**Product:** three-finger motorized hand with force feedback, for an arm prosthesis

**Who needs it and why**
- Rehabilitation laboratories and clinics that fit and study powered arm prostheses.
- Users of today's hands crush or drop things because they can't feel the grip. Here the operator must feel what the digits touch, and the digits must follow at once.

**What it must do**
- Hold a 0.15 kg ball, 75 mm across, for as long as the user wants.
- Open to at least 90 mm at the tips, and close to a fingertip pinch.
- Fingertip force: 15 N peak, 5 N continuous.
- Digit speed: 600 degrees a second.
- Grip force must be known to the controller.
- With the power cut, each digit must yield to a light push.

**Limits**
- Mass: 800 g at most.
- Length: 240 mm at most, wrist thread included. Width: 70 mm at most, without leads.
- A 30 N knock on any fingertip, sideways, up or down, must do no damage.
- A 30 N snag on a lead must not reach its solder joints.
- Indoors, dry and clean.

**Fits to**
- Wrist unit of the forearm: female 1/2-20 UNF thread, 20 mm deep.
- 24 V supply. Drivers and controller sit outside the hand and connect by plugs.
- A cosmetic glove, screwed to the frame.

**Volume and cost**
- 10 hands a year.
- Build cost aim: €9,000 a hand. No more than €3,000 for tooling in all.

**Who makes it**
- A small precision engineering firm with turning, milling, grinding, sheet-metal work, welding and 3D printing. Local suppliers offer casting, moulding, gear cutting, heat treatment, plating and circuit boards.

## Design

**What the grip and the feel ask of a joint**

A fingertip about 89 mm from its pivot needs 15 N x 0.089 m = 1.3 Nm at peak and 0.44 Nm for good. Speed is 600 degrees a second. A 30 N knock puts 2.7 Nm on the joint, more than the drive has to give, so a knocked digit must be free to yield and then land on something solid.

The controller must know the grip force. A force sensor in each tip would measure it directly, but its wires would cross a moving joint and its amplifier would need room. I take the force from motor current and acceleration instead. That works only if friction and reflected inertia are low, which also lets the digit yield with the power off. So there are ball bearings on the motor, output and joint axes, no rubbing seals, no brake and little reduction.

**How much reduction**

A frameless 24 V, 12 W servo gives 0.04 Nm rated, 0.13 Nm peak and 3,000 rpm. At 86% gear efficiency, 0.44 Nm needs a ratio of at least 13, and 600 degrees a second allows 30 at most. One planetary stage of 7.2 and a 2:1 bevel pair make 14.4:
- Rated: 0.04 x 14.4 x 0.855 = 0.49 Nm, or 5.6 N at a fingertip.
- Peak: 0.13 x 14.4 x 0.855 = 1.6 Nm, or 18 N.
- Motor speed at 600 degrees a second: 1,440 rpm.

A second planetary stage would bring the ratio to 104. The digit would then reach only 174 degrees a second, with 52 times the reflected inertia.

**Where three drives fit**

Gearhead and motor are 68 mm long. Laid across the hand on the knuckle axis, two of them end to end take 136 mm, against 70 mm allowed. So the drives lie along the forearm, and the bevel pair turns the corner.

Three drives side by side would come to about 83 mm with the outer joint. I put two on top, 22 mm apart, and the thumb's drive 24 mm below, midway between them. That puts the thumb opposite the gap between the fingers, for a tripod grip. Each bevel wheel lies beyond its pinion, so all the digits stand 11 mm to one side of their drives.

**Rigid digits**

A finger with its own middle joint needs a linkage, whose play and friction would blur the force. Each digit is one curved piece that swings at its root: fingers 25 degrees closing and 35 opening, thumb 23 and 22.

The curves differ from digit to digit and only ten of each are needed a year. Three moulds would use up the tooling budget, so the digits are printed in ABS. Each has a pocket for a 7075 lever. Epoxy fills the pocket, so its walls carry the torque, and two M2 screws in brass inserts hold it.

**The knuckle**

Sideways, 30 N at a fingertip has to be held by two bearings inside the finger's width. A hub behind each finger's wheel sets them 10.8 mm apart: 30 x 88.6 / 10.8 = 246 N on each. The 694ZZ is rated 350 N static. Knock and peak grip together come to an estimated 340 N, which leaves almost nothing over. Before release the hub must be longer or the bearings stronger.

Both fingers share one fixed 4 mm axle between two posts. One M2 screw clamps inner rings, spacers and shims against the far post. The axle slides in both posts, so shims can be changed without undoing a press fit.

The thumb's wheel has a nose that passes through its lever. Its bearings stand 16.2 mm apart and see 30 x 72 / 16.2 = 133 N.

A lug on the back of each wheel lands on the deck 2 degrees past the open end. It is the homing stop, and it takes a knock in that direction.

**Gears**

The bevel pair has 20 and 40 teeth of module 0.8. At peak the wheel's teeth carry 1.6 Nm / 14 mm = 114 N. Teeth cover only half of the wheel's rim, and the rest is cut back to clear the digit. The teeth are straight, not spiral, so they can be cut gap by gap on a dividing head. Wheels and pinions are 42CrMo4, and the pinions are hardened.

The planetary ring is a separate piece, open at both ends so that a broach can pass. It is bonded into an aluminium housing. The planets run on bronze bushes and hardened pins. Two F695ZZ carry the output shaft. The pinion loads the front one with an estimated 318 N, against 432 N static.

**Frame**

All frame pieces are milled or turned from 6061, which needs no tooling. A 3 mm motor plate carries everything. In front of it a 6.5 mm deck holds the pivots. Both fingers' tooth forces try to rock the deck on the plate, so a second, higher row of screws holds it through a rib and a gusset.

Behind the plate, two 5 x 15.5 mm beams flank the lower drive and run to the wrist flange. The flange has the 1/2-20 stud in one piece with it. At the stud's 10.8 mm relief, 30 N at a fingertip gives 5.8 Nm / 124 mm³ = 47 MPa.

**Bought parts and leads**

Motors, encoder kits, bearings, bushes, shims, screws and plugs are bought. I build the drives round the motor kits so that I can choose the ratio and leave out the seals. All three are alike, which makes batches of thirty.

An encoder of 36,000 counts a turn sits on each motor shaft. Through the gears, one count is about 0.001 mm at a fingertip.

Each motor has a power lead and an encoder lead, 3 mm thick. None crosses a joint. Each is crimped in a brass gland with a flange on both sides of the wall, so a snag pulls on the motor's case or cap and not on the cores.

**Assembly and service**

1. Build, close and run in each drive on its own, then screw it to the plate from the front. Fit shims and pinions.
2. Bring the beams up from below, so that the near one's notch takes in the lower motor's leads.
3. Build both joints and screw them to the deck, with the middle finger already on its lever, since its screws can't be reached later.
4. Slide the deck onto its dowels, which closes all three meshes. Try them and change shims until the backlash is right.
5. Bond on the index finger and thumb, and fit the wrist flange.

For service, the deck comes off forwards with the digits after three screws and the long stay screw.

**Check against the brief**

- **0.15 kg ball:** met on paper. The thumb holds 6.8 N at rated torque. With friction of 0.5 on both sides that carries 6.8 N, against a weight of 1.5 N. The ball thus takes 22% of rated torque, and about 5% of the winding heat.
- **Opening:** met, about 108 mm between the tips' inner faces, against 90 mm.
- **Pinch:** to be tested. The tips all but meet when all digits have closed 18 degrees. Further on they would collide, and the controller must prevent that.
- **Tip force:** peak met, 18 N against 15 N. Continuous not shown: the motor's rating gives 5.6 N against 5 N, but the winding temperature with three loaded motors under a glove has to be worked out and measured. The thumb gives 22 N and 6.8 N.
- **Speed:** met, 600 degrees a second at under half of the motor's top speed.
- **Known grip force, and yielding without power:** to be tested.
- **Mass:** met by estimate, about 700 g against 800 g.
- **Length:** met, 216 mm of 240 mm with the finger at its longest reach. **Width:** met, 61 mm of 70 mm from the plate's edge to the axle screw's head.
- **30 N knock:** not met yet toward closing, otherwise to be tested. As a static load toward opening, a finger's lug lands with 258 N on 6 mm², or 43 MPa on the 6061 deck. Sideways, the thumb's 133 N is within its smaller bearing's 227 N, but the fingers' 340 N is too near 350 N. The finger axle's bending, on top of its clamp load, has to be worked out to set its hardness. Toward closing there is no stop, and the digit yields until it meets another digit or the frame. Before release each wheel must get a second solid stop, just past its closing range; where it finds room between deck and digit has to be worked out.
- **30 N snag:** to be tested. The bonded jacket should hold about 75 N.
- **Wrist thread and 24 V:** met. **Glove:** met, with four M2 threads in each beam.
- **Cost:** not costed, neither the €9,000 a hand nor the €3,000 for tooling, for which the ring's broach must be quoted. Printed digits, three identical drives and a frame without moulds or dies serve it.

Weak spots I accept:
- 0.12 mm of bevel backlash becomes about 0.7 mm at a fingertip.
- Shielded bearings don't keep out fine dust, but suit dry, clean rooms as the brief has them.
- Bonded digits are slow to replace.
Still open:
- The model still has no solid stop at the closing end.
- The finger bearings have too little reserve.

design.py (build123d, millimetres) builds the pieces and their assembly, and ends with product, the parts list, where each made piece names the folder of its shop programs. Its other words: bodies: what moves as one, the first standing still; joins: how the copies of a body hold; joints: a tree, each at 0 in the pose drawn; couples: gears, screws, belts and cables; cables: drawn only; order: each copy with the way it comes from, and how far; show: about six seconds of the product at work; stands: false if it is held, hung or bolted down; mounted: what a wall, door or bench holds; part_of: the larger machine; yearly: how many are made in a year; spec: the ratings, loads, sizes and flows of such a product; drives: what moves each axis; tools: tool points with their payload. Part 1 of 3:

FILE: design.py
"""Three-finger haptic prosthetic hand: three brushless servo drives, each through a planetary and a bevel stage to one rigid digit."""
import math

from build123d import *


# ---- Layout. x = 0 is the motor plate's rear face; heights count from the two upper drive axes.
AXIS_HEIGHT = 80                    # the hand is held by its wrist stud, clear of the bench
DRIVE_PITCH, THUMB_DROP, PIVOT_X = 22, 24, 28
DIGITS = ("index", "middle", "thumb")
DRIVE_AXES = [(-DRIVE_PITCH / 2, 0), (DRIVE_PITCH / 2, 0), (0, -THUMB_DROP)]   # y, z
FINGER_RANGE, THUMB_RANGE = [-25, 35], [-23, 22]                              # closing, opening
OVERTRAVEL = 2                      # from the open end of a range to its homing stop
PINCH = -18                         # all three digits so far closed, their tips all but meet

# ---- Fits and screws
PRESS, SNUG = 0.02, 0.02                                        # interference and play between ground or reamed faces
SLIP, RUN, BOND = 0.03, 0.03, 0.05                              # play of pilots, bushes and bonded seats
SLIDE = 0.01                                                    # play of a ground journal that slides into its bearings by hand
LEAD_IN, EDGE, END_PLAY = 0.3, 0.2, 0.1
CLEAR = {1.6: 1.8, 2: 2.2, 2.5: 2.7, 3: 3.2}
PITCH = {1.6: 0.35, 2: 0.4, 2.5: 0.45, 3: 0.5}
FLAT_HEAD = {1.6: (3, 0.96), 2: (3.8, 1.2), 3: (5.5, 1.65)}     # ISO 7046: across, high
SMALL_HEAD = {2: (3, 2, 1.3), 2.5: (3.8, 2.5, 1.5)}             # small-head cap screws: across, high, key
HEAD_BORE = {d: round(head[0] + 0.1, 1) for d, head in SMALL_HEAD.items()}
DOWEL_D, DOWEL_L = 2.5, 6
FRAME_TAP_L, POST_TAP_L, BOARD_TAP_L, CAP_TAP_L = 6, 7, 4.6, 2.7    # depths of blind threads
CAP_PILOT_PAST = 0.6                # the end shield's radial holes stop short of its bearing's seat
PILOT_UNDER, PILOT_PAST = 0.2, 0.55                             # a reamer's pilot hole is so much smaller, and deeper
DRILL_POINT = 0.3                                               # of its diameter
CUTTER_R = 1.7                                                  # inside corners are round

# ---- Bearings: bore, outside, width, flange diameter, flange width, inner ring's outside
ROTOR_BEARING = (5, 10, 4, 11.6, 0.8, 6.6)      # MF105ZZ
OUTPUT_BEARING = (5, 13, 4, 15, 1, 7.4)         # F695ZZ, static rating 432 N for the pinion's 318 N at peak torque
JOINT_BEARING = (4, 11, 4, 11, 0, 6.4)          # 694ZZ, static rating 350 N
NOSE_BEARING = (4, 9, 4, 10.3, 1, 5.4)          # F684ZZ, static rating 227 N
SHAFT_D, SEAT_D, _, _, FLANGE_T, SHOULDER_D = ROTOR_BEARING
_, OUTPUT_SEAT_D, _, _, OUTPUT_FLANGE_T, OUTPUT_SHOULDER_D = OUTPUT_BEARING
AXLE_D, WHEEL_BORE, JOINT_BEARING_W, _, _, _ = JOINT_BEARING
_, NOSE_BORE, _, _, NOSE_FLANGE_T, _ = NOSE_BEARING
WAVE_T, MESH_SHIM_D, MESH_SHIM_T, AXLE_SHIM_T = 0.5, 8, 0.5, 0.4    # the shims are chosen to set each bevel mesh
SHIM_ROOM = 0.4                                                     # at both ends of the finger axle, for thicker or thinner shims

# ---- Gearhead, along the drive's axis
SQUARE, CORNER_D, HOUSING_L = 22, 29.6, 20
FLATS = SQUARE - END_PLAY                                       # the upper drives lie side by side without touching
TIE_SQUARE, TIE_L = 18, 6                                       # four M2 at each end: the motor's, and the plate's
PILOT_D, PILOT_L, PILOT_SEAT_L = 16, 1.3, 2.4
MODULE, SUN_TEETH, PLANET_TEETH, SHIFT = 0.3, 10, 26, 0.4       # planetary stage
RING_TEETH, PLANETS = SUN_TEETH + 2 * PLANET_TEETH, 3
PRESSURE_ANGLE, BACKLASH = 20, 0.02
GEAR_RATIO = 1 + RING_TEETH / SUN_TEETH
ORBIT_R = MODULE * (SUN_TEETH + PLANET_TEETH) / 2
SUN_D, PLANET_D = MODULE * (SUN_TEETH + 2 + 2 * SHIFT), MODULE * (PLANET_TEETH + 2 - 2 * SHIFT)
# A shop with a gear shaper or wire EDM cuts the ring's teeth on that; here they are broached
RING_D, RING_BORE, RING_W, RING_SEAT_Z = 20.4, 17.9, 4.4, -14
SPIGOT_L, THRUST_T, THRUST_BORE, THRUST_D = 1, 0.46, 5.6, 20.1
THRUST_Z = -HOUSING_L + SPIGOT_L
CARRIER_ROOM_D, CARRIER_ROOM_Z = 18, -10.3
CARRIER_D, CARRIER_Z, CARRIER_T = 16, -14.3, 2.5
BUSH_BORE, BUSH_D, PLANET_W, PLANET_Z = 3, 5, 4, -18.4                                      # ISO 2795: 3 H7 when fitted in 5 H7
PIN_SHANK_D, PIN_SHANK_L = 2.5, 2.4
OUTPUT_END, OUTPUT_BORE, OUTPUT_BORE_L = 15.3, 2, 5             # the bore is blind, to keep grease in and dirt out
FLAT_FROM, FLAT_TO, FLAT_DEPTH = 4, 9, 0.5
SUN_Z, SUN_W, SUN_SHANK_D, SUN_SHANK_L = -19.2, 4.7, 2.2, 9.5                               # it plugs the hollow rotor
# The shank runs free under the rotor's front journal, and is pressed in behind it, where the rotor is 8 to 9.5 across
SUN_RELIEF_D, SUN_RELIEF_L = 2.3, 5

# ---- Motor and encoder, along the same axis
MOTOR_D, MOTOR_L, MOTOR_FLANGE_T = 21, 44, 4
FLANGE_Z = -HOUSING_L - MOTOR_FLANGE_T
MOTOR_END = FLANGE_Z - MOTOR_L
CASE_END, CASE_FLOOR_Z, WINDING_ROOM_D = -51, -22.5, 18
STATOR_D, STATOR_BORE, STACK_Z, STACK_L, WINDING_L, SLOTS = 19, 11.6, -25, 18, 2.1, 12
TERMINAL_BORE, TERMINAL_D, TERMINAL_T = 12.2, 17.6, 1.5         # the stator's potted ring of star point and lead joints
TERMINAL_Z = STACK_Z - STACK_L - WINDING_L - TERMINAL_T
MAGNET_D, MAGNET_SEAT_D, MAGNET_COLLAR_D, ROTOR_BORE, ROTOR_BORE_L = 11, 8, 9.5, 2.6, 29
SHIELD_FRONT, SHIELD_BACK, SHIELD_COLLAR_T = -47, -58, 0.8
SHIELD_SCREW_Z, SHIELD_SCREW_ANGLES = -48.8, (50, 230)
JOURNAL_D, REAR_SHOULDER_Z = SHAFT_D - SLIDE, SHIELD_FRONT + FLANGE_T + WAVE_T
HUB_SEAT_D, HUB_Z, HUB_D, HUB_L = 4, -54.2, 8, 4.1
DISC_D, DISC_BORE, DISC_T = 10.4, 5.6, 0.5
DISC_Z = HUB_Z - HUB_L - DISC_T
READER_R, READER_L, READER_W, READER_T = 4.2, 7, 4.5, 1.5       # the read head stands 0.7 from the disc's track
BOARD_D, BOARD_T, BOARD_SCREW_R, STANDOFF_L = 18.4, 1.6, 6.9, 3
BOARD_Z = SHIELD_BACK - STANDOFF_L
CAP_BORE, CAP_FLOOR_T, CAP_FRONT = STATOR_D, 1.5, CASE_END - SHIELD_COLLAR_T
CAP_SCREW_Z, CAP_SCREW_ANGLES, CAP_SCREW_R = -56.2, (90, 210, 330), 10.35

# ---- Leads. Each is crimped in a brass gland, which lies in a slot that is open to the rim of case or cap, and that the end shield's collar shuts.
LEAD_ANGLE, MOTOR_CLOCKS = 270, (0, 0, -90)                     # the lower motor's leads point to the near beam's notch
LEAD_D, PHASE_CORE_D, SIGNAL_CORE_D = 3, 0.8, 0.6               # jacket; AWG26 and AWG30 in PTFE
LEAD_SLOT_W, JACKET_END_R = 4, 9
# A gland has a flange on each side of the wall, so that a pull on its lead goes into the motor's case or cap, and not to the cores
GLAND_D, GLAND_BORE, GLAND_FLANGE_D, GLAND_FLANGE_T, GLAND_NECK_L, GLAND_END = 3.9, 3.1, 5.4, 0.6, 1.4, 2.5
CRIMP_D, CRIMP_BORE, CRIMP_ZS = 3.6, 2.7, (0.7, 0.9, 2, 2.2)    # its waist squeezes the jacket by a tenth
LEAD_ZS = (CASE_END + LEAD_SLOT_W / 2, CAP_FRONT - LEAD_SLOT_W / 2)
LEAD_POCKET_W, LEAD_POCKET_R = 5.6, 5.9                         # in the end shield, where the cores turn
WIRE_PITCH, WIRE_ROWS = 1.6, (6.5, 7.8)                         # the board's two rows of four solder holes

# ---- Bevel stage. Both gears have their cone's apex at the origin, and their bodies toward -z.
BEVEL_MODULE, PINION_TEETH, WHEEL_TEETH, FACE_W, BEVEL_BACKLASH = 0.8, 20, 40, 4.5, 0.06     # the backlash comes off each gear
BEVEL_RATIO = WHEEL_TEETH / PINION_TEETH
CONE_L = BEVEL_MODULE * math.hypot(PINION_TEETH, WHEEL_TEETH) / 2
TOE = 1 - FACE_W / CONE_L
ADDENDUM, DEDENDUM = BEVEL_MODULE, 1.25 * BEVEL_MODULE
PINION_HUB_D, SET_SCREW_X, SET_SCREW_L = 12, 6.5, 4
PINION_BACK = PILOT_L + OUTPUT_FLANGE_T + MESH_SHIM_T - PIVOT_X
WHEEL_FACE, WHEEL_DISH_D = -6.65, 23.6
WHEEL_BACK, THUMB_WHEEL_BACK = -10.6, -11
# A finger's wheel has a hub behind it, which sets its bearings 10.8 apart; the near one stands proud, as the lever's pilot
WHEEL_HUB_D, WHEEL_HUB_END, WHEEL_HUB_BORE, NEAR_PROUD = 13, -20, 9.5, 1.45
# The thumb's wheel has a nose through its lever, which sets its bearings 16.2 apart
NOSE_D, NOSE_END, FAR_PROUD = 10.5, 7.6, 0.6
WHEEL_GAPS, SECTOR_HALF = 20, 93        # teeth on half of the rim; the rest clears the digit
ROOT_R = 11.25                          # the wheel's plain rim and the lever's disc
LEVER_SCREW_R, LEVER_SCREW_FIRST = (NOSE_D / 2 + ROOT_R) / 2, 20
# Homing stops: a lug on each wheel's back lands flat on the deck, a finger's with 258 N on 6 mm2 under a 30 N push at its tip
LUG_TOP, LUG_W, LUG_FILLET, FINGER_LUG_R, THUMB_LUG_R = -14, 5, 2.5, 13, 15
WHEEL_CLOCKS = (202.5, 202.5, 155)      # the middle of each toothed sector, from +x toward +z
SET_SCREW_TEETH = (11, 7, 13)           # whole teeth by which each pinion is turned on

# ---- Levers and digits
FINGER_TAB, THUMB_TAB = (39.5, 11), (-53, 10)       # angle from +x toward +z, width
TAB_END, TAB_RISE, TAB_STEP_R, TAB_CORNER, TAB_SCREWS = 25.7, 1.5, 12.3, 2.5, (14.6, 22.6)
LEVER_FACE, LEVER_FILLET, LEVER_BORE = -4, 1.3, 7
LEVER_T, LEVER_SEAT = LEVER_FACE - WHEEL_FACE, (WHEEL_BORE + SNUG, NEAR_PROUD + END_PLAY)
DIGIT_OFFSET, DIGIT_BORE_R = 11, 11.6               # a digit's middle plane lies beyond its drive's axis
POCKET_PLAY = 0.2                                   # epoxy fills it, so that the pocket's walls and floor carry the torque
DIGIT_LIP_R, ROOT_REACH, TIP_R, HEEL_R = 11.1, 22, 1.5, 1
INSERT_D, INSERT_L, INSERT_HOLE_L, TAB_SCREW_L = 3, 8, 9, 12
# Sections of a digit: x and z from its pivot, slope, width, thickness, fullness (2 is an ellipse)
INDEX_ROWS = [(-4, 2, 33, 19, 22, 4), (4.5, 7.5, 30, 19, 20.5, 3.6), (13.5, 12, 23, 19, 20, 3), (22.5, 14.5, 15, 19, 19.5, 2.6),
              (31.5, 16.5, 11, 18.5, 18, 2.4), (40, 18, 6, 18, 17, 2.4), (48, 19.5, 0, 18, 15.5, 2.4),
              (54, 19, -7, 17.5, 16, 2.4), (59.5, 17.5, -14, 17, 15.5, 2.4), (65, 16, -21, 16.5, 13.5, 2.4), (70.5, 14.5, -27, 16.5, 12.5, 2.4),
              (76, 11, -34, 16, 14, 2.4), (81, 7, -45, 15.5, 14, 2.4), (85.5, 2, -57, 15, 13.5, 2.6), (88.5, -4, -68, 14.5, 13, 3)]
MIDDLE_ROWS = [(-4, 2, 33, 19, 22, 4), (4.5, 7.5, 30, 19, 20.5, 3.6), (13.5, 13, 23, 19, 20, 3), (22.5, 16, 15, 19, 20, 2.6),
               (31.5, 18, 11, 18.5, 18, 2.4), (40, 19.5, 6, 18, 17.5, 2.4), (48, 21, 0, 18, 16, 2.4),
               (54, 20.5, -7, 17.5, 16.5, 2.4), (60, 19, -14, 17, 16, 2.4), (65.5, 17.5, -21, 16.5, 14.5, 2.4), (71, 16, -27, 16.5, 13, 2.4),
               (76, 12.5, -34, 16, 14.5, 2.4), (81, 8.5, -45, 15.5, 14.5, 2.4), (85, 4, -57, 15, 13.5, 2.6), (87.5, -1.5, -68, 14.5, 13, 3)]
THUMB_ROWS = [(-1, -3.5, -50, 19, 22, 3.4), (5, -11, -45, 19, 21, 3), (12.5, -17.5, -37, 19, 19, 2.7), (21.5, -22.5, -28, 18.5, 17, 2.4), (30.5, -28.5, -18, 18, 13.5, 2.4),
              (37.5, -29.5, -9, 18, 14.5, 2.4), (44.5, -30, 0, 17.5, 14, 2.4), (51, -30.5, 9, 17, 12.5, 2.4),
              (57, -28.5, 16, 16.5, 13, 2.4), (62.5, -26.5, 23, 16.5, 13.5, 2.4), (68, -24, 28, 15.5, 13, 2.4)]
FINGER_ROOT, THUMB_ROOT = (4, 107), (-105, -25)     # the sector round the pivot that a digit's root fills
INDEX_NAIL, MIDDLE_NAIL, THUMB_NAIL = (90, 5.5, -56), (89.6, 7, -57), (65, -32, 24)     # x, z, slope of its crown
NAIL_L, NAIL_W, NAIL_CROWN_R = 15, 10, 11
FINGER_CREASES, THUMB_CREASES = (6, 10, 13), (4, 7)     # the rows at which the palm side folds
# Lines across the back: row, distance along from it, depth
FINGER_WRINKLES, THUMB_WRINKLES = [(10, 0.5, 0.15), (12, -3.5, 0.3), (12, -1.2, 0.3)], [(6, along, 0.15) for along in (-1.5, 0.7, 2.9)]
WRINKLE_R, WRINKLE_ARC_R = 1, 11
FINGER_FACETS, FACET_DIP, FACET_DEPTH, FACET_R = (9, 12), 5, 0.3, 90      # rows at which a finger's flanks are flattened toward the palm side

# ---- Frame
PLATE_T, PLATE_CORNER_R, PLATE_WINDOW_D = 3, 1, 13
MOUNT_SCREW_SINK = 2.2                              # the heads lie below the face that the deck seats on
DOWEL_HOLE_L = DOWEL_L - PLATE_T + 0.3
DECK_TOP, DECK_BOTTOM, DECK_FRONT = -12, -18.5, 35.5
DECK_TAPER = (12, 19.5)                             # x between which the near side draws in
POST_W, POST_T, POST_TOP, POST_CHAMFER = 8.5, 4, 4.5, 0.6
FAR_POST_T, FAR_LOCATOR_D, FAR_POST_TAP_L = 6, 4.8, 7.5     # the far post takes both wheels' thrust
NEAR_POST_Y, FAR_POST_Y = -11.5, DRIVE_AXES[1][0] - WHEEL_HUB_END + AXLE_SHIM_T + FAR_POST_T / 2
NEAR_ARM, MID_ARM, FAR_ARM = (-14, -8), (11.5, 17.2), (22.5, FAR_POST_Y + FAR_POST_T / 2 + 0.5)     # y
# The deck stands on the plate with a wall, a rib and a gusset, which a second row of screws holds: both fingers' 6.6 Nm at peak
# torque don't rock it. The gusset is screwed to an ear of the plate. The stay screw goes through rib and plate into the middle gearhead.
STAY_Y, STAY_Z, STAY_L = (DRIVE_PITCH - TIE_SQUARE) / 2, -TIE_SQUARE / 2, 25
RIB_W, PAD_FRONT, PAD_TOP = 3.8, 20, -6             # the fingers' lugs land on the rib and on the gusset's foot
PAD_YS = [(STAY_Y - RIB_W / 2, STAY_Y + RIB_W / 2), (FAR_ARM[0], 28.5)]
WALL_NEAR, WALL_FRONT, WALL_TOP = -3, 10, -9        # it slides in under the middle pinion's teeth
GUSSET_FRONT, GUSSET_TOP, GUSSET_SCREW_Z = 11.5, -2, -5
TOOTH_ROOM_Y, TOOTH_ROOM_Z = 16, -15.3              # a step in the middle arm clears the middle wheel
FAR_ARM_X, WHEEL_SLOT_X, THUMB_SLOT_X, SLOT_R = 32.5, 15.5, 11.5, 2.5
PINION_ROOM_STEPS = ((14.6, -16.4), (10.4, -14.8))      # width and roof of an arch over the thumb's pinion
DECK_SCREW_Y, DECK_DOWEL_Y, DECK_MID = 17.5, 12.5, (DECK_TOP + DECK_BOTTOM) / 2
BRACKET_L, BRACKET_T, BRACKET_H, BRACKET_LUG_R, BRACKET_YS = 16, 5, 4, 3.7, (-11.5, 14.5)
BRACKET_SCREW_X, BRACKET_CHAMFER = 5.9, 0.5
LOCATOR_D, LOCATOR_L, POST_SCREW_Z = 3.6, 1.2, -15
BRACKET_SEAT_LS = (POST_SCREW_Z - DECK_BOTTOM, LOCATOR_L + LEAD_IN)     # the near seat also takes the head of the post's screw
AXLE_END_D, AXLE_END_L, CENTRE_D, CENTRE_ANGLE = 3, 3.2, 1.5, 60
BEAM_IN, BEAM_T, BEAM_TOP, BEAM_BOTTOM, BEAM_CHAMFER = 11.2, 5, -19.5, -35, 0.5
BEAM_Y = BEAM_IN + BEAM_T / 2
BEAM_SCREW_ZS, BEAM_DOWEL_Z = (-23.5, -31), -27.25
NOTCH_X, NOTCH_W, NOTCH_Z = -50.5, 12, -26.5
GLOVE_HOLES = [(x, z) for x in (-9.5, -59.5) for z in (-22, -32.5)]     # tapped M2
GLOVE_SINK_D = 2.6
WRIST_D, WRIST_BACK, WRIST_FRONT, WRIST_Z = 41, -75, -69.5, -THUMB_DROP / 2
WRIST_CHAMFER, WRIST_HOLE_Z = 0.5, -15
# The flange's foot covers the beams' whole ends; two screws at 1.3 kN keep each shut up to 85 N at the fingertips
WRIST_SCREW_ZS, WRIST_SCREW_SINK = (-22.5, -32), 2.6
STUD_D, STUD_PITCH, STUD_L, STUD_RELIEF = 12.7, 1.27, 19, (10.8, 2.5)   # 1/2-20 UNF prosthetic wrist fitting

# ---- Stack along the axles: y of the bearings' outer faces, from their drive's axis
STACK_NEAR, STACK_FAR = -WHEEL_FACE - NEAR_PROUD, -WHEEL_HUB_END
THUMB_NEAR, THUMB_FAR = -NOSE_END - NOSE_FLANGE_T, -THUMB_WHEEL_BACK + FAR_PROUD
AXLE_START = NEAR_POST_Y + POST_T / 2
# No wheel rides on a spring. One screw clamps the fingers' four inner rings, three spacers and two shims between the axle's collar
# and the far post, with 1.2 kN. A spacer is ground 0.01 longer than its wheel's shoulders lie apart, and a belt centres it in the hub.
# The thumb's near shim sets its mesh, and its far shim leaves 0.02 of end play.
SPACER_BORE, SPACER_D = 4.1, 6      # also of the shims on the axles, and the finger axle's collar
SPACER_L, SPACER_BELT_D, SPACER_BELT_L = STACK_FAR - STACK_NEAR - 2 * JOINT_BEARING_W, 9.1, 3
SPACER_YS = (*(y + STACK_NEAR + JOINT_BEARING_W for y, _ in DRIVE_AXES[:2]), DRIVE_AXES[0][0] + STACK_FAR + AXLE_SHIM_T)     # in each hub, and between them

# ---- Plugs, Micro-Fit 3.0
PLUG_PITCH, PLUG_H, PLUG_L, PLUG_NOSE_L = 3, 8, 8, 6
PLUG_X, MOTOR_PLUG_YS, ENCODER_PLUG_YS = -166, (-73, -32, -82), (-60, -19, -45)


def polar(r, angle):
    return r * math.cos(math.radians(angle)), r * math.sin(math.radians(angle))


def broken(points):
    """Corners (a, b) of an outline; a third number chamfers that corner."""
    out = []
    for k, p in enumerate(points):
        if len(p) == 2:
            out.append(p)
            continue
        for q in (points[k - 1], points[(k + 1) % len(points)]):
            share = p[2] / math.dist(p[:2], q[:2])
            out.append((p[0] + (q[0] - p[0]) * share, p[1] + (q[1] - p[1]) * share))
    return out


def half_section(points):
    """The sketch of a turned piece, from corners (diameter, z, chamfer)."""
    with BuildSketch(Plane.XZ) as sketch:
        Polygon(*broken([(p[0] / 2, *p[1:]) for p in points]), align=None)
    return sketch.sketch


def rounded_outline(points, plane=Plane.XY):
    """A sketch from corners (a, b); a third number is that corner's radius."""
    with BuildSketch(plane) as sketch:
        Polygon(*[p[:2] for p in points], align=None)
        for a, b, radius in (p for p in points if len(p) == 3):
            fillet(sketch.vertices().sort_by_distance((a, b, 0))[0], radius)
    return sketch.sketch


def radial(angle, r, z):
    """A plane at radius r whose normal points away from the z axis."""
    return Plane((*polar(r, angle), z), x_dir=(0, 0, 1), z_dir=(*polar(1, angle), 0))


def blind_hole(d, depth, pilot, past):
    """A hole along -z whose pilot goes on past it, and ends in the drill's point."""
    return make_turned([(0, 0), (d, 0), (d, -depth), (pilot, -depth), (pilot, -depth - past), (0, -depth - past - DRILL_POINT * pilot)])


def tapped_hole(d, depth, past=None):
    return blind_hole(d, depth, d - PITCH[d], past or 2 * PITCH[d])


def reamed_hole(d, depth):
    return blind_hole(d, depth, round(d - PILOT_UNDER, 1), PILOT_PAST)


def half_tooth(module, teeth, shift, backlash, r):
    """Half the angle, in radians, that an involute tooth fills at radius r."""
    alpha, pitch_r = math.radians(PRESSURE_ANGLE), module * teeth / 2
    roll = math.acos(min(1, pitch_r * math.cos(alpha) / r))
    return (module * (math.pi / 2 + 2 * shift * math.tan(alpha)) - backlash) / (2 * pitch_r) + math.tan(alpha) - alpha - math.tan(roll) + roll


def spur_flanks(teeth, shift, backlash, inner_r, outer_r):
    """Three points of each flank, in order round a spur gear with a tooth on +x."""
    radii = (inner_r, (inner_r + outer_r) / 2, outer_r)
    return [[polar(r, 360 * k / teeth + side * math.degrees(half_tooth(MODULE, teeth, shift, backlash, r))) for r in radii[::-side]]
            for k in range(teeth) for side in (-1, 1)]


def spur_outline(flanks):
    with BuildSketch() as sketch:
        with BuildLine():
            for flank, following in zip(flanks, flanks[1:] + flanks[:1]):
                ThreePointArc(*flank)
                Line(flank[-1], following[0])
        make_face()
    return sketch.sketch


def cone_angle(teeth):
    return math.degrees(math.asin(BEVEL_MODULE * teeth / 2 / CONE_L))


def on_cone(teeth, share, height):
    """(diameter, z) of a bevel gear at a share of its cone's length, and a height over the pitch cone as measured at the heel."""
    c, s = polar(share, cone_angle(teeth))
    return 2 * (CONE_L * s + height * c), height * s - CONE_L * c


def bevel_flank(teeth, count=3):
    """Points (height over the pitch cone, half width) up one side of a tooth gap, at the heel."""
    virtual = teeth / math.cos(math.radians(cone_angle(teeth)))
    pitch_r = BEVEL_MODULE * virtual / 2
    radii = [pitch_r - DEDENDUM + (DEDENDUM + 1.2 * ADDENDUM) * k / (count - 1) for k in range(count)]
    angles = [math.pi / virtual - half_tooth(BEVEL_MODULE, virtual, 0, BEVEL_BACKLASH, r) for r in radii]
    return [(r * math.cos(a) - pitch_r, r * math.sin(a)) for r, a in zip(radii, angles)]


def bevel_gap(teeth):
    """The room between two teeth, on +x; it tapers toward the apex."""
    c, s = polar(1, cone_angle(teeth))
    with BuildPart() as gap:
        for share in (TOE - 0.04, 1.04):
            flank = [(h * share, w * share) for h, w in bevel_flank(teeth)]
            other = [(h, -w) for h, w in flank]
            with BuildSketch(Plane((CONE_L * share * s, 0, -CONE_L * share * c), x_dir=(c, 0, s), z_dir=(s, 0, -c))):
                with BuildLine():
                    ThreePointArc(*flank)
                    ThreePointArc(*other)
                    Line(flank[0], other[0])
                    Line(flank[-1], other[-1])
                make_face()
        loft(ruled=True)
    return gap.part


# ---- Half sections of the turned pieces: (diameter, z, chamfer), from the front outside round to the front inside
HOUSING = [(PILOT_D - SLIP, PILOT_L, EDGE), (PILOT_D - SLIP, 0), (CORNER_D, 0), (CORNER_D, -HOUSING_L), (RING_D, -HOUSING_L, EDGE),
           (RING_D, RING_SEAT_Z), (CARRIER_ROOM_D, RING_SEAT_Z), (CARRIER_ROOM_D, CARRIER_ROOM_Z), (OUTPUT_SEAT_D, CARRIER_ROOM_Z, LEAD_IN), (OUTPUT_SEAT_D, PILOT_L, LEAD_IN)]
RING = [(RING_D - BOND, RING_W, EDGE), (RING_D - BOND, 0), (RING_BORE, 0), (RING_BORE, RING_W)]
CARRIER = [(SHAFT_D, OUTPUT_END, LEAD_IN), (SHAFT_D, CARRIER_ROOM_Z - OUTPUT_FLANGE_T), (OUTPUT_SHOULDER_D, CARRIER_ROOM_Z - OUTPUT_FLANGE_T),
           (OUTPUT_SHOULDER_D, CARRIER_Z + CARRIER_T), (CARRIER_D, CARRIER_Z + CARRIER_T, EDGE), (CARRIER_D, CARRIER_Z), (0, CARRIER_Z),
           (0, OUTPUT_END - OUTPUT_BORE_L - DRILL_POINT * OUTPUT_BORE), (OUTPUT_BORE, OUTPUT_END - OUTPUT_BORE_L), (OUTPUT_BORE, OUTPUT_END)]
PIN = [(0, PIN_SHANK_L), (PIN_SHANK_D + PRESS, PIN_SHANK_L, EDGE), (PIN_SHANK_D + PRESS, 0), (BUSH_BORE - RUN, 0), (BUSH_BORE - RUN, -PLANET_W, LEAD_IN), (0, -PLANET_W)]
SUN = [(0, SUN_W), (SUN_D, SUN_W, 2 * EDGE), (SUN_D, 0), (SUN_SHANK_D + PRESS, 0), (SUN_SHANK_D + PRESS, -SUN_SHANK_L, EDGE), (0, -SUN_SHANK_L)]
CASE = [(RING_D - SLIP, THRUST_Z, LEAD_IN), (RING_D - SLIP, -HOUSING_L), (CORNER_D, -HOUSING_L), (CORNER_D, FLANGE_Z), (MOTOR_D, FLANGE_Z), (MOTOR_D, CASE_END),
        (STATOR_D, CASE_END, LEAD_IN), (STATOR_D, STACK_Z), (WINDING_ROOM_D, STACK_Z), (WINDING_ROOM_D, CASE_FLOOR_Z), (SEAT_D, CASE_FLOOR_Z), (SEAT_D, THRUST_Z)]
ROTOR = [(JOURNAL_D, SUN_Z, LEAD_IN), (JOURNAL_D, CASE_FLOOR_Z - FLANGE_T), (SHOULDER_D, CASE_FLOOR_Z - FLANGE_T), (SHOULDER_D, STACK_Z + 1), (MAGNET_COLLAR_D, STACK_Z + 1),
         (MAGNET_COLLAR_D, STACK_Z), (MAGNET_SEAT_D - BOND, STACK_Z), (MAGNET_SEAT_D - BOND, STACK_Z - STACK_L, LEAD_IN), (SHOULDER_D, STACK_Z - STACK_L),
         (SHOULDER_D, REAR_SHOULDER_Z), (JOURNAL_D, REAR_SHOULDER_Z), (JOURNAL_D, HUB_Z, EDGE), (HUB_SEAT_D + PRESS, HUB_Z), (HUB_SEAT_D + PRESS, DISC_Z, EDGE),
         (ROTOR_BORE, DISC_Z), (ROTOR_BORE, DISC_Z + ROTOR_BORE_L), (SUN_SHANK_D, DISC_Z + ROTOR_BORE_L + DRILL_POINT * (ROTOR_BORE - SUN_SHANK_D)),
         (SUN_SHANK_D, SUN_Z - SUN_RELIEF_L - DRILL_POINT * (SUN_RELIEF_D - SUN_SHANK_D)), (SUN_RELIEF_D, SUN_Z - SUN_RELIEF_L), (SUN_RELIEF_D, SUN_Z)]
SHIELD = [(STATOR_D - SLIP, SHIELD_FRONT, LEAD_IN), (STATOR_D - SLIP, CASE_END), (MOTOR_D, CASE_END), (MOTOR_D, CAP_FRONT), (CAP_BORE - SLIP, CAP_FRONT),
          (CAP_BORE - SLIP, SHIELD_BACK, LEAD_IN), (SEAT_D, SHIELD_BACK), (SEAT_D, SHIELD_FRONT, LEAD_IN)]
HUB = [(HUB_D, HUB_L), (HUB_D, 0), (DISC_BORE - SLIP, 0), (DISC_BORE - SLIP, -DISC_T), (HUB_SEAT_D, -DISC_T), (HUB_SEAT_D, HUB_L, EDGE)]
CAP = [(MOTOR_D, CAP_FRONT), (MOTOR_D, MOTOR_END, LEAD_IN), (0, MOTOR_END), (0, MOTOR_END + CAP_FLOOR_T), (CAP_BORE, MOTOR_END + CAP_FLOOR_T), (CAP_BORE, CAP_FRONT, LEAD_IN)]
GLAND_BACK = -GLAND_NECK_L - GLAND_FLANGE_T
GLAND = [(GLAND_D, GLAND_END), (GLAND_D, GLAND_FLANGE_T), (GLAND_FLANGE_D, GLAND_FLANGE_T), (GLAND_FLANGE_D, 0), (GLAND_D, 0), (GLAND_D, -GLAND_NECK_L),
         (GLAND_FLANGE_D, -GLAND_NECK_L), (GLAND_FLANGE_D, GLAND_BACK), (GLAND_BORE, GLAND_BACK), (GLAND_BORE, GLAND_END, EDGE)]
CRIMPED_GLAND = [GLAND[0], *zip((GLAND_D, CRIMP_D, CRIMP_D, GLAND_D), CRIMP_ZS[::-1]), *GLAND[1:-1], *zip((GLAND_BORE, CRIMP_BORE, CRIMP_BORE, GLAND_BORE), CRIMP_ZS), GLAND[-1]]
PINION_FACE = on_cone(PINION_TEETH, TOE, -DEDENDUM)[1]
PINION_HEEL = on_cone(PINION_TEETH, 1, -2 * DEDENDUM)
PINION = [on_cone(PINION_TEETH, TOE, -DEDENDUM), on_cone(PINION_TEETH, TOE, ADDENDUM), on_cone(PINION_TEETH, 1, ADDENDUM), PINION_HEEL,
          (PINION_HUB_D, PINION_HEEL[1]), (PINION_HUB_D, PINION_BACK, LEAD_IN), (SHAFT_D + SNUG, PINION_BACK, LEAD_IN), (SHAFT_D + SNUG, PINION_FACE)]
WHEEL_HEEL = on_cone(WHEEL_TEETH, 1, -1.5 * DEDENDUM)
WHEEL_TOE = on_cone(WHEEL_TEETH, WHEEL_DISH_D / on_cone(WHEEL_TEETH, 1, ADDENDUM)[0], ADDENDUM)
WHEEL_RIM = [(WHEEL_DISH_D, WHEEL_FACE), WHEEL_TOE, on_cone(WHEEL_TEETH, 1, ADDENDUM), WHEEL_HEEL]
NEAR_SEAT_Z, FAR_SEAT_Z, THUMB_SEAT_Z = -STACK_NEAR - JOINT_BEARING_W, JOINT_BEARING_W - STACK_FAR, JOINT_BEARING_W - THUMB_FAR
WHEEL = [*WHEEL_RIM, (WHEEL_HEEL[0], WHEEL_BACK), (WHEEL_HUB_D, WHEEL_BACK), (WHEEL_HUB_D, WHEEL_HUB_END, EDGE), (WHEEL_BORE, WHEEL_HUB_END, LEAD_IN), (WHEEL_BORE, FAR_SEAT_Z),
         (WHEEL_HUB_BORE, FAR_SEAT_Z), (WHEEL_HUB_BORE, NEAR_SEAT_Z), (WHEEL_BORE, NEAR_SEAT_Z), (WHEEL_BORE, WHEEL_FACE, EDGE)]
THUMB_WHEEL = [*WHEEL_RIM, (WHEEL_HEEL[0], THUMB_WHEEL_BACK), (WHEEL_BORE, THUMB_WHEEL_BACK, LEAD_IN), (WHEEL_BORE, THUMB_SEAT_Z), (NOSE_BORE, THUMB_SEAT_Z),
               (NOSE_BORE, NOSE_END, EDGE), (NOSE_D - SLIP, NOSE_END, EDGE), (NOSE_D - SLIP, WHEEL_FACE)]
STUD = [(0, WRIST_BACK), (STUD_RELIEF[0], WRIST_BACK), (STUD_RELIEF[0], WRIST_BACK - STUD_RELIEF[1]), (STUD_D, WRIST_BACK - STUD_RELIEF[1]),
        (STUD_D, WRIST_BACK - STUD_L, 1), (0, WRIST_BACK - STUD_L)]


def axle_section(steps, end):
    """An axle along z from (diameter, start) of each step."""
    stops = [z for _, z in steps[1:]] + [end]
    corners = [(d, z) for (d, start), stop in zip(steps, stops) for z in (start, stop)]
    return [(0, corners[0][1]), (*corners[0], LEAD_IN), *corners[1:-1], (*corners[-1], LEAD_IN), (0, corners[-1][1])]


# One end of each axle is fast and the other slides, so that both supports find their seats in the deck. No shim is shut in by a press fit:
# the finger axle slides in both posts and is screwed to the far one, and the thumb's wheel and shims come off at its axle's sliding end.
FINGER_AXLE_END, THUMB_AXLE_STOP = FAR_POST_Y - FAR_POST_T / 2 + AXLE_END_L, BRACKET_YS[1] - BRACKET_T / 2
FINGER_AXLE = axle_section([(AXLE_END_D - SNUG, AXLE_START - AXLE_END_L), (SPACER_D, AXLE_START + SHIM_ROOM), (AXLE_D - SLIDE, DRIVE_AXES[0][0] + STACK_NEAR)], FINGER_AXLE_END)
THUMB_AXLE = axle_section([(AXLE_END_D + PRESS, AXLE_START - AXLE_END_L), (AXLE_D - SLIDE, BRACKET_YS[0] + BRACKET_T / 2),
                           (AXLE_END_D - SNUG, THUMB_AXLE_STOP - END_PLAY)], THUMB_AXLE_STOP + AXLE_END_L)
BELT_FROM, BELT_TO = (SPACER_L - SPACER_BELT_L) / 2, (SPACER_L + SPACER_BELT_L) / 2
SPACER = [(SPACER_D, SPACER_L), (SPACER_D, BELT_TO), (SPACER_BELT_D, BELT_TO, LEAD_IN), (SPACER_BELT_D, BELT_FROM, LEAD_IN), (SPACER_D, BELT_FROM), (SPACER_D, 0),
          (SPACER_BORE, 0, EDGE), (SPACER_BORE, SPACER_L, EDGE)]
SUN_FLANKS = spur_flanks(SUN_TEETH, SHIFT, BACKLASH, SUN_D / 2 - 2.25 * MODULE, SUN_D / 2)
PLANET_FLANKS = spur_flanks(PLANET_TEETH, -SHIFT, BACKLASH, PLANET_D / 2 - 2.25 * MODULE, PLANET_D / 2)
RING_FLANKS = spur_flanks(RING_TEETH, -SHIFT, -BACKLASH, RING_BORE / 2 - 0.05, MODULE * (RING_TEETH / 2 + 1.25 - SHIFT))
TIE_HOLES = [(a * TIE_SQUARE / 2, b * TIE_SQUARE / 2) for a, b in ((1, 1), (-1, 1), (-1, -1), (1, -1))]
PLANET_ANGLES = [360 * k / PLANETS for k in range(PLANETS)]
LEVER_SCREW_ANGLES = [LEVER_SCREW_FIRST + 120 * k for k in range(3)]
WHEEL_GAP_ANGLES = [360 / WHEEL_TEETH * (k - (WHEEL_GAPS - 1) / 2) for k in range(WHEEL_GAPS)]
PINION_GAP_ANGLES = [360 / PINION_TEETH * (k + 0.5) for k in range(PINION_TEETH)]
SIDES = (-1, 1)
PLATE_DOWELS = [(s * y, z) for y, z in ((DECK_DOWEL_Y, DECK_MID), (BEAM_Y, BEAM_DOWEL_Z)) for s in SIDES]
BEAM_SCREWS = [(s * BEAM_Y, z) for s in SIDES for z in BEAM_SCREW_ZS]
DECK_SCREWS = [*((s * DECK_SCREW_Y, DECK_MID) for s in SIDES), (sum(PAD_YS[1]) / 2, GUSSET_SCREW_Z)]
DRIVE_MOUNTS = [[(y + a, z + b) for a, b in TIE_HOLES if (y + a, z + b) != (STAY_Y, STAY_Z)] for y, z in DRIVE_AXES]
MOUNT_SCREWS = [hole for holes in DRIVE_MOUNTS for hole in holes]
BRACKET_SCREWS = [(PIVOT_X + s * BRACKET_SCREW_X, y) for y in BRACKET_YS for s in SIDES]
WRIST_SCREWS, WRIST_DOWELS, WRIST_HOLES = ([(s * BEAM_Y, z - WRIST_Z) for s in SIDES for z in zs] for zs in (WRIST_SCREW_ZS, [BEAM_DOWEL_Z], [WRIST_HOLE_Z]))
RADIAL_SCREWS = [(angle, z) for angles, z in ((SHIELD_SCREW_ANGLES, SHIELD_SCREW_Z), (CAP_SCREW_ANGLES, CAP_SCREW_Z)) for angle in angles]
WIRE_HOLES = [(WIRE_PITCH * (k - 1.5), row) for k in range(4) for row in WIRE_ROWS]
ALONG_X, ALONG_Y, FLIP = Plane.YZ.location, Rot(X=-90), Rot(X=180)
UP = (Align.CENTER, Align.CENTER, Align.MIN)
DOWN = (Align.CENTER, Align.CENTER, Align.MAX)


# ---- Frame
def make_motor_plate():
    wide, narrow, top = (DRIVE_PITCH + SQUARE) / 2, BEAM_IN + BEAM_T, SQUARE / 2
    side = [(narrow, BEAM_BOTTOM), (narrow, DECK_BOTTOM, CUTTER_R), (wide, DECK_BOTTOM), (wide, top, PLATE_CORNER_R)]
    ear = [(PAD_YS[1][1], DECK_BOTTOM), (PAD_YS[1][1], GUSSET_TOP, PLATE_CORNER_R), (wide, GUSSET_TOP, CUTTER_R)]
    with BuildPart() as plate:
        extrude(rounded_outline([*side[:2], *ear, side[3], *((-p[0], *p[1:]) for p in side[::-1])]), PLATE_T)
        chamfer(plate.edges().group_by(Axis.Z)[-1], EDGE)
        with Locations(Plane.XY.offset(PLATE_T)):
            with Locations(*DRIVE_AXES):
                Hole(PLATE_WINDOW_D / 2)
            with Locations(*MOUNT_SCREWS):
                CounterBoreHole(CLEAR[2] / 2, HEAD_BORE[2] / 2, MOUNT_SCREW_SINK)
            with Locations(*PLATE_DOWELS):
                Hole((DOWEL_D - PRESS) / 2)
            with Locations(*BEAM_SCREWS, (STAY_Y, STAY_Z)):
                Hole(CLEAR[2] / 2)
            with Locations(*DECK_SCREWS):
                Hole(CLEAR[2.5] / 2)
        with Locations(*DRIVE_AXES):
            Cylinder(PILOT_D / 2, PILOT_SEAT_L, align=UP, mode=Mode.SUBTRACT)
        chamfer([e for e in plate.edges().filter_by(GeomType.CIRCLE) if e.radius == PILOT_D / 2 and e.center().Z < 0.1], EDGE)
    return plate.part


def make_palm_deck():
    wide, r, tongue, gusset = (DRIVE_PITCH + SQUARE) / 2, SLOT_R, *PAD_YS
    outline = [(PLATE_T, -wide), (DECK_TAPER[0], -wide), (DECK_TAPER[1], NEAR_ARM[0], r), (DECK_FRONT, NEAR_ARM[0], 0.6), (DECK_FRONT, NEAR_ARM[1]),
               (WHEEL_SLOT_X, NEAR_ARM[1], r), (WHEEL_SLOT_X, tongue[0], r), (PAD_FRONT, tongue[0]), (PAD_FRONT, tongue[1]),
               (THUMB_SLOT_X, tongue[1], r), (THUMB_SLOT_X, MID_ARM[0], r), (DECK_FRONT, MID_ARM[0], 0.6), (DECK_FRONT, MID_ARM[1], 0.6),
               (WHEEL_SLOT_X, MID_ARM[1], r), (WHEEL_SLOT_X, FAR_ARM[0], r), (FAR_ARM_X, FAR_ARM[0], 0.6), (FAR_ARM_X, FAR_ARM[1], 2),
               (PLATE_T + FAR_ARM[1] - gusset[1], FAR_ARM[1]), (PLATE_T, gusset[1])]
    wall = [(PLATE_T, WALL_NEAR), (WALL_FRONT, WALL_NEAR), (WALL_FRONT, tongue[0], r), (PAD_FRONT, tongue[0]), (PAD_FRONT, tongue[1]), (WALL_FRONT, tongue[1], r),
            (WALL_FRONT, gusset[0], r), (PAD_FRONT, gusset[0]), (PAD_FRONT, gusset[1]), (PLATE_T, gusset[1])]
    underside = Plane((0, 0, DECK_BOTTOM), x_dir=(1, 0, 0))
    with BuildPart() as deck:
        extrude(rounded_outline(outline, underside), DECK_TOP - DECK_BOTTOM)
        chamfer([e for e in deck.edges().group_by(Axis.Z)[-1] if e.center().Y < NEAR_ARM[1] - 1], LEAD_IN)
        with BuildSketch(Plane.XY.offset(TOOTH_ROOM_Z)):
            with Locations((WHEEL_SLOT_X, TOOTH_ROOM_Y)):
                RectangleRounded(DECK_FRONT, FAR_ARM[0] - TOOTH_ROOM_Y, r, align=(Align.MIN, Align.MIN))
        extrude(amount=DECK_TOP - TOOTH_ROOM_Z, mode=Mode.SUBTRACT)
        extrude(rounded_outline(wall, Plane.XY.offset(DECK_TOP)), WALL_TOP - DECK_TOP)
        for (near, far), front, top in ((tongue, PAD_FRONT, PAD_TOP), (gusset, PAD_FRONT, PAD_TOP), (gusset, GUSSET_FRONT, GUSSET_TOP)):
            with Locations((PLATE_T, near, WALL_TOP)):
                Box(front - PLATE_T, far - near, top - WALL_TOP, align=Align.MIN)
        for width, roof in PINION_ROOM_STEPS:
            with BuildSketch(underside):
                Rectangle(2 * DECK_FRONT, width)
            extrude(amount=roof - DECK_BOTTOM, mode=Mode.SUBTRACT)
        for y, screw_d, spigot_d in ((NEAR_POST_Y, 2, LOCATOR_D), (FAR_POST_Y, 3, FAR_LOCATOR_D)):
            with Locations((PIVOT_X, y, DECK_TOP)):
                CounterBoreHole(CLEAR[screw_d] / 2, spigot_d / 2, LOCATOR_L + LEAD_IN)
        for y, depth in zip(BRACKET_YS, BRACKET_SEAT_LS):
            with Locations((PIVOT_X, y, DECK_BOTTOM)):      # for the brackets' spigots and the near post's screw
                Cylinder(LOCATOR_D / 2, depth, align=UP, mode=Mode.SUBTRACT)
        with Locations(*[(x, y, DECK_TOP) for x, y in BRACKET_SCREWS]):
            Hole(2 / 2)     # M2
        with Locations(*[ALONG_X * Pos(y, z, PLATE_T) * FLIP for y, z in DECK_SCREWS]):
            add(tapped_hole(2.5, FRAME_TAP_L), mode=Mode.SUBTRACT)
        with Locations(*[ALONG_X * Pos(y, z, PLATE_T) * FLIP for y, z in PLATE_DOWELS[:2]]):
            add(reamed_hole(DOWEL_D + SNUG, DOWEL_HOLE_L), mode=Mode.SUBTRACT)
        with Locations(ALONG_X * Pos(STAY_Y, STAY_Z, PAD_FRONT)):
            Hole(CLEAR[2] / 2)
    return deck.part


def make_side_beam():
    outline = [(0, BEAM_TOP), (NOTCH_X + NOTCH_W / 2, BEAM_TOP, 1), (NOTCH_X + NOTCH_W / 2, NOTCH_Z, 2.5), (NOTCH_X - NOTCH_W / 2, NOTCH_Z, 2.5),
               (NOTCH_X - NOTCH_W / 2, BEAM_TOP, 1), (WRIST_FRONT, BEAM_TOP), (WRIST_FRONT, BEAM_BOTTOM), (0, BEAM_BOTTOM)]
    front, rear = Plane.YZ.location, Plane.YZ.offset(WRIST_FRONT) * FLIP
    with BuildPart() as beam:
        extrude(rounded_outline(outline), BEAM_T / 2, both=True)
        chamfer([e for e in beam.edges().filter_by(Plane.XY) if WRIST_FRONT + 1 < e.center().X < -1 and e.center().Y > NOTCH_Z - 1], BEAM_CHAMFER)
        with Locations(*[Pos(x, y) * side * Pos(0, 0, BEAM_T / 2) for x, y in GLOVE_HOLES for side in (Pos(), FLIP)]):
            CounterSinkHole(2 / 2, GLOVE_SINK_D / 2, counter_sink_angle=90)     # M2
        with Locations(*[front * Pos(z, 0) for z in BEAM_SCREW_ZS]):
            add(tapped_hole(2, FRAME_TAP_L), mode=Mode.SUBTRACT)
        with Locations(*[rear * Pos(z, 0) for z in WRIST_SCREW_ZS]):
            add(tapped_hole(2.5, FRAME_TAP_L), mode=Mode.SUBTRACT)
        with Locations(*[end * Pos(BEAM_DOWEL_Z, 0) for end in (front, rear)]):
            add(reamed_hole(DOWEL_D + SNUG, DOWEL_HOLE_L), mode=Mode.SUBTRACT)
    return beam.part


def make_wrist_flange():
    with BuildPart() as flange:
        with BuildSketch(Plane.XY.offset(WRIST_BACK)) as outline:
            Circle(WRIST_D / 2)
            Rectangle(2 * (BEAM_IN + BEAM_T), WRIST_Z - BEAM_BOTTOM, align=(Align.CENTER, Align.MAX))
            fillet(outline.vertices().filter_by(lambda v: WRIST_Z - BEAM_BOTTOM - 1 > -v.Y > 1), SLOT_R)
        extrude(amount=WRIST_FRONT - WRIST_BACK)
        chamfer(flange.edges().group_by(Axis.Z)[0], WRIST_CHAMFER)
        revolve(half_section(STUD), Axis.Z)
        with Locations(*[Pos(x, y, WRIST_BACK) * FLIP for x, y in WRIST_SCREWS]):
            CounterBoreHole(CLEAR[2.5] / 2, HEAD_BORE[2.5] / 2, WRIST_SCREW_SINK)
        with Locations(*[(x, y, WRIST_FRONT) for x, y in WRIST_DOWELS]):
            add(reamed_hole(DOWEL_D - PRESS, DOWEL_L / 2), mode=Mode.SUBTRACT)
        with Locations(*[(x, y, WRIST_FRONT) for x, y in WRIST_HOLES]):
            Hole(2.5 / 2)       # M2.5
    return flange.part

def post_blank(thickness, spigot_d, screw_d, tap_l):
    """A post with the spigot and the thread in its foot."""
    with BuildPart() as post:
        with Locations((0, 0, DECK_TOP)):
            Box(POST_W, thickness, POST_TOP - DECK_TOP, align=UP)
        chamfer([e for e in post.edges() if e.center().Z > DECK_TOP + 1], POST_CHAMFER)
        with Locations((0, 0, DECK_TOP)):
            Cylinder((spigot_d - SLIP) / 2, LOCATOR_L, align=DOWN)
        chamfer(post.edges().sort_by(Axis.Z)[0], EDGE)
        with Locations(Pos(0, 0, DECK_TOP - LOCATOR_L) * FLIP):
            add(tapped_hole(screw_d, tap_l), mode=Mode.SUBTRACT)
    return post.part


def make_pivot_post():
    blank = post_blank(POST_T, LOCATOR_D, 2, POST_TAP_L)
    with BuildPart() as post:
        add(blank)
        with Locations(Plane.XZ):
            Hole(AXLE_END_D / 2)
    return post.part


def make_far_post():
    """The finger axle's end slides into its seat, and is drawn up from behind"""
    blank, seat = post_blank(FAR_POST_T, FAR_LOCATOR_D, 3, FAR_POST_TAP_L), reamed_hole(AXLE_D, AXLE_END_L + SHIM_ROOM)
    with BuildPart() as post:
        add(blank)
        with Locations(Plane.XZ.offset(FAR_POST_T / 2)):
            add(seat, mode=Mode.SUBTRACT)
            CounterSinkHole(CLEAR[2] / 2, AXLE_D / 2 + EDGE, counter_sink_angle=90)
    return post.part


def make_thumb_bracket():
    top = DECK_BOTTOM + THUMB_DROP
    side = [(BRACKET_LUG_R, -BRACKET_LUG_R, BRACKET_LUG_R - 0.7), (BRACKET_LUG_R, top - BRACKET_H), (BRACKET_L / 2, top - BRACKET_H, 0.5), (BRACKET_L / 2, top)]
    with BuildPart() as bracket:
        extrude(rounded_outline(side + [(-p[0], *p[1:]) for p in side[::-1]], Plane.XZ), BRACKET_T / 2, both=True)
        with BuildSketch() as plan:
            Rectangle(BRACKET_L, BRACKET_T)
            chamfer(plan.vertices(), BRACKET_CHAMFER)
        extrude(amount=top, both=True, mode=Mode.INTERSECT)
        with Locations((0, 0, top)):
            Cylinder((LOCATOR_D - SLIP) / 2, LOCATOR_L, align=UP)
        chamfer(bracket.edges().sort_by(Axis.Z)[-1], EDGE)
        with Locations(*[(s * BRACKET_SCREW_X, 0, top) for s in SIDES]):
            Hole(CLEAR[2] / 2)
        with Locations(Plane.XZ):
            Hole(AXLE_END_D / 2)
    return bracket.part


def make_turned(section):
    with BuildPart() as piece:
        revolve(half_section(section), Axis.Z)
    return piece.part


def make_ring(bore, outside, width):
    with BuildPart() as ring:
        Cylinder(outside / 2, width, align=UP)
        Hole(bore / 2)
    return ring.part


def make_axle(section, tap=None):
    """The near end has a centre hole; tap is a thread in the far end."""
    with BuildPart() as axle:
        revolve(half_section(section), Axis.Z)
        with Locations((0, 0, section[0][1])):
            Cone(CENTRE_D / 2, 0, CENTRE_D / 2 / math.tan(math.radians(CENTRE_ANGLE / 2)), align=UP, mode=Mode.SUBTRACT)
        if tap:
            with Locations((0, 0, section[-1][1])):
                add(tapped_hole(tap, FRAME_TAP_L), mode=Mode.SUBTRACT)
    return axle.part


def make_finger_axle():
    return make_axle(FINGER_AXLE, 2)


def make_thumb_axle():
    return make_axle(THUMB_AXLE)


def make_axle_spacer():
    return make_turned(SPACER)


# ---- Joints
def make_bevel_pinion():
    gap = bevel_gap(PINION_TEETH)
    with BuildPart() as pinion:
        revolve(half_section(PINION), Axis.Z)
        with Locations(*[Rot(Z=angle) for angle in PINION_GAP_ANGLES]):
            add(gap, mode=Mode.SUBTRACT)
        with Locations(radial(0, 0, SET_SCREW_X - PIVOT_X)):
            Cylinder(3 / 2, PINION_HUB_D, align=UP, mode=Mode.SUBTRACT)     # M3
    return pinion.part


def wheel_blank_outline():
    """The rim that is kept: a sector for the teeth, and the root's disc."""
    with BuildSketch() as sketch:
        Polygon((0, 0), *[polar(30, a * SECTOR_HALF) for a in (-1, -0.5, 0, 0.5, 1)], align=None)
        Circle(ROOT_R)
        fillet(sketch.vertices().sort_by_distance((0, 0, 0))[:2], CUTTER_R)
    return sketch.sketch


def lug_strip(clock, face):
    """The band that holds a lug whose face lies level, so far over the axle, when the wheel has turned to clock."""
    with BuildSketch() as sketch:
        with Locations(Rot(Z=-clock) * Pos(0, face - math.copysign(LUG_W / 2, face))):
            Rectangle(2 * THUMB_LUG_R, LUG_W, align=(Align.MAX, Align.CENTER))
    return sketch.sketch


def finger_lug():
    with BuildSketch() as sketch:
        add(lug_strip(WHEEL_CLOCKS[0] + FINGER_RANGE[1] + OVERTRAVEL, PAD_TOP))
        Circle(FINGER_LUG_R, mode=Mode.INTERSECT)
        Circle(WHEEL_HUB_D / 2)
        fillet(sketch.vertices().filter_by(lambda v: math.hypot(v.X, v.Y) < WHEEL_HUB_D / 2 + 0.01 and v.X < WHEEL_HUB_D / 2 - 0.01), LUG_FILLET)
    return sketch.sketch


def thumb_lug():
    with BuildSketch() as sketch:
        add(lug_strip(WHEEL_CLOCKS[2] - THUMB_RANGE[1] - OVERTRAVEL, DECK_BOTTOM + THUMB_DROP))
        Circle(THUMB_LUG_R, mode=Mode.INTERSECT)
        Circle(ROOT_R, mode=Mode.SUBTRACT)
    return sketch.sketch


def make_wheel(section, back, lug):
    gap = bevel_gap(WHEEL_TEETH)
    with BuildPart() as wheel:
        revolve(half_section(section), Axis.Z)
        extrude(wheel_blank_outline(), -WHEEL_HUB_END, both=True, mode=Mode.INTERSECT)
        with BuildSketch(Plane.XY.offset(back)):
            add(lug)
            Circle(WHEEL_BORE / 2, mode=Mode.SUBTRACT)
        extrude(amount=LUG_TOP - back)
        with Locations(*[Rot(Z=angle) for angle in WHEEL_GAP_ANGLES]):
            add(gap, mode=Mode.SUBTRACT)
        with Locations(*[polar(LEVER_SCREW_R, angle) for angle in LEVER_SCREW_ANGLES]):
            Hole(3 / 2)     # M3
    return wheel.part


def make_bevel_wheel():
    return make_wheel(WHEEL, WHEEL_BACK, finger_lug())


def make_thumb_wheel():
    return make_wheel(THUMB_WHEEL, THUMB_WHEEL_BACK, thumb_lug())


def tab_outline(width, play=0):
    with BuildSketch() as sketch:
        RectangleRounded(TAB_END + play, width + 2 * play, TAB_CORNER + play, align=(Align.MIN, Align.CENTER))
    return sketch.sketch


def lever_screw_angles(tab, clock):
    return [clock + angle - tab[0] for angle in LEVER_SCREW_ANGLES]


def make_lever(tab, clock, bore, seat=None):
    """The bore is the pilot, or else a seat (diameter, depth) on the wheel's side."""
    with BuildPart() as lever:
        with BuildSketch() as outline:
            add(tab_outline(tab[1]))
            Circle(ROOT_R)
            fillet(outline.vertices().filter_by(lambda v: abs(math.hypot(v.X, v.Y) - ROOT_R) < 0.01 and v.X > 0), LEVER_FILLET)
        extrude(amount=LEVER_T + TAB_RISE)
        with Locations((0, 0, LEVER_T)):
            Cylinder(TAB_STEP_R, TAB_RISE, align=UP, mode=Mode.SUBTRACT)
            Hole(bore / 2)
            with Locations(*[polar(LEVER_SCREW_R, angle) for angle in lever_screw_angles(tab, clock)]):
                CounterSinkHole(CLEAR[3] / 2, FLAT_HEAD[3][0] / 2, counter_sink_angle=90)
        with Locations(*[(x, 0, LEVER_T + TAB_RISE) for x in TAB_SCREWS]):
            CounterSinkHole(CLEAR[2] / 2, FLAT_HEAD[2][0] / 2, counter_sink_angle=90)
        if seat:
            Cylinder(seat[0] / 2, seat[1], align=UP, mode=Mode.SUBTRACT)
    return lever.part


def make_finger_lever():
    return make_lever(FINGER_TAB, WHEEL_CLOCKS[0], LEVER_BORE, LEVER_SEAT)


def make_thumb_lever():
    return make_lever(THUMB_TAB, WHEEL_CLOCKS[2], NOSE_D)


def across_digit(x, z, slope):
    """A plane square to a digit's middle line; its y points to the back of a finger."""
    return Plane((x, 0, z), x_dir=(0, 1, 0), z_dir=(math.cos(math.radians(slope)), 0, math.sin(math.radians(slope))))


def digit_section(x, z, slope, width, thickness, fullness):
    """A full oval, in two halves that meet on the back and on the palm side."""
    plane, edges = across_digit(x, z, slope), []
    for side in SIDES:
        rays = [polar(side, 22.5 * k - 90) for k in range(9)]
        reach = [(abs(c) ** fullness + abs(s) ** fullness) ** (-1 / fullness) for c, s in rays]
        points = [plane.from_local_coords((c * k * width / 2, s * k * thickness / 2)) for (c, s), k in zip(rays, reach)]
        edges.append(Edge.make_spline(points, [plane.x_dir * way * side * width * math.pi / 16 for way in (1, -1)], parameters=list(range(9)), scale=False))
    return Face(Wire(edges))


def nail_hollow(nail, back):
    """What is taken off a fingertip to leave a crowned nail; back is 1 if it faces up, -1 if down."""
    plane = across_digit(*nail)
    with BuildPart() as hollow:
        with BuildSketch(Plane(plane.origin, x_dir=plane.z_dir, z_dir=plane.y_dir * back)):
            RectangleRounded(NAIL_L, NAIL_W, 0.4 * NAIL_W)
        extrude(amount=4, both=True)
        with Locations(plane * Pos(0, -back * NAIL_CROWN_R)):
            Cylinder(NAIL_CROWN_R, 2 * NAIL_L, rotation=(0, 0, -90 * back), mode=Mode.SUBTRACT)
    return hollow.part


def wrinkle_cutters(rows, wrinkles, back):
    """Rings that score the skin across the back of the knuckles."""
    with BuildPart() as rings:
        for row, along, depth in wrinkles:
            x, z, slope, _, thickness, _ = rows[row]
            with Locations(across_digit(x, z, slope) * Pos(0, back * (thickness / 2 - depth - WRINKLE_ARC_R), along)):
                Torus(WRINKLE_ARC_R + WRINKLE_R, WRINKLE_R, rotation=(0, 0, -90 * back))
    return rings.part


def facet_places(x, z, slope, width, thickness, fullness):
    """On each flank, a place just under the skin whose x points outward."""
    power, (c, s) = fullness / (fullness - 1), polar(1, FACET_DIP)
    skin = ((c * width / 2) ** power + (s * thickness / 2) ** power) ** (1 / power)
    return [across_digit(x, z, slope).location * Rot(Z=angle) * Pos(skin - FACET_DEPTH, 0) for angle in (-FACET_DIP, 180 + FACET_DIP)]
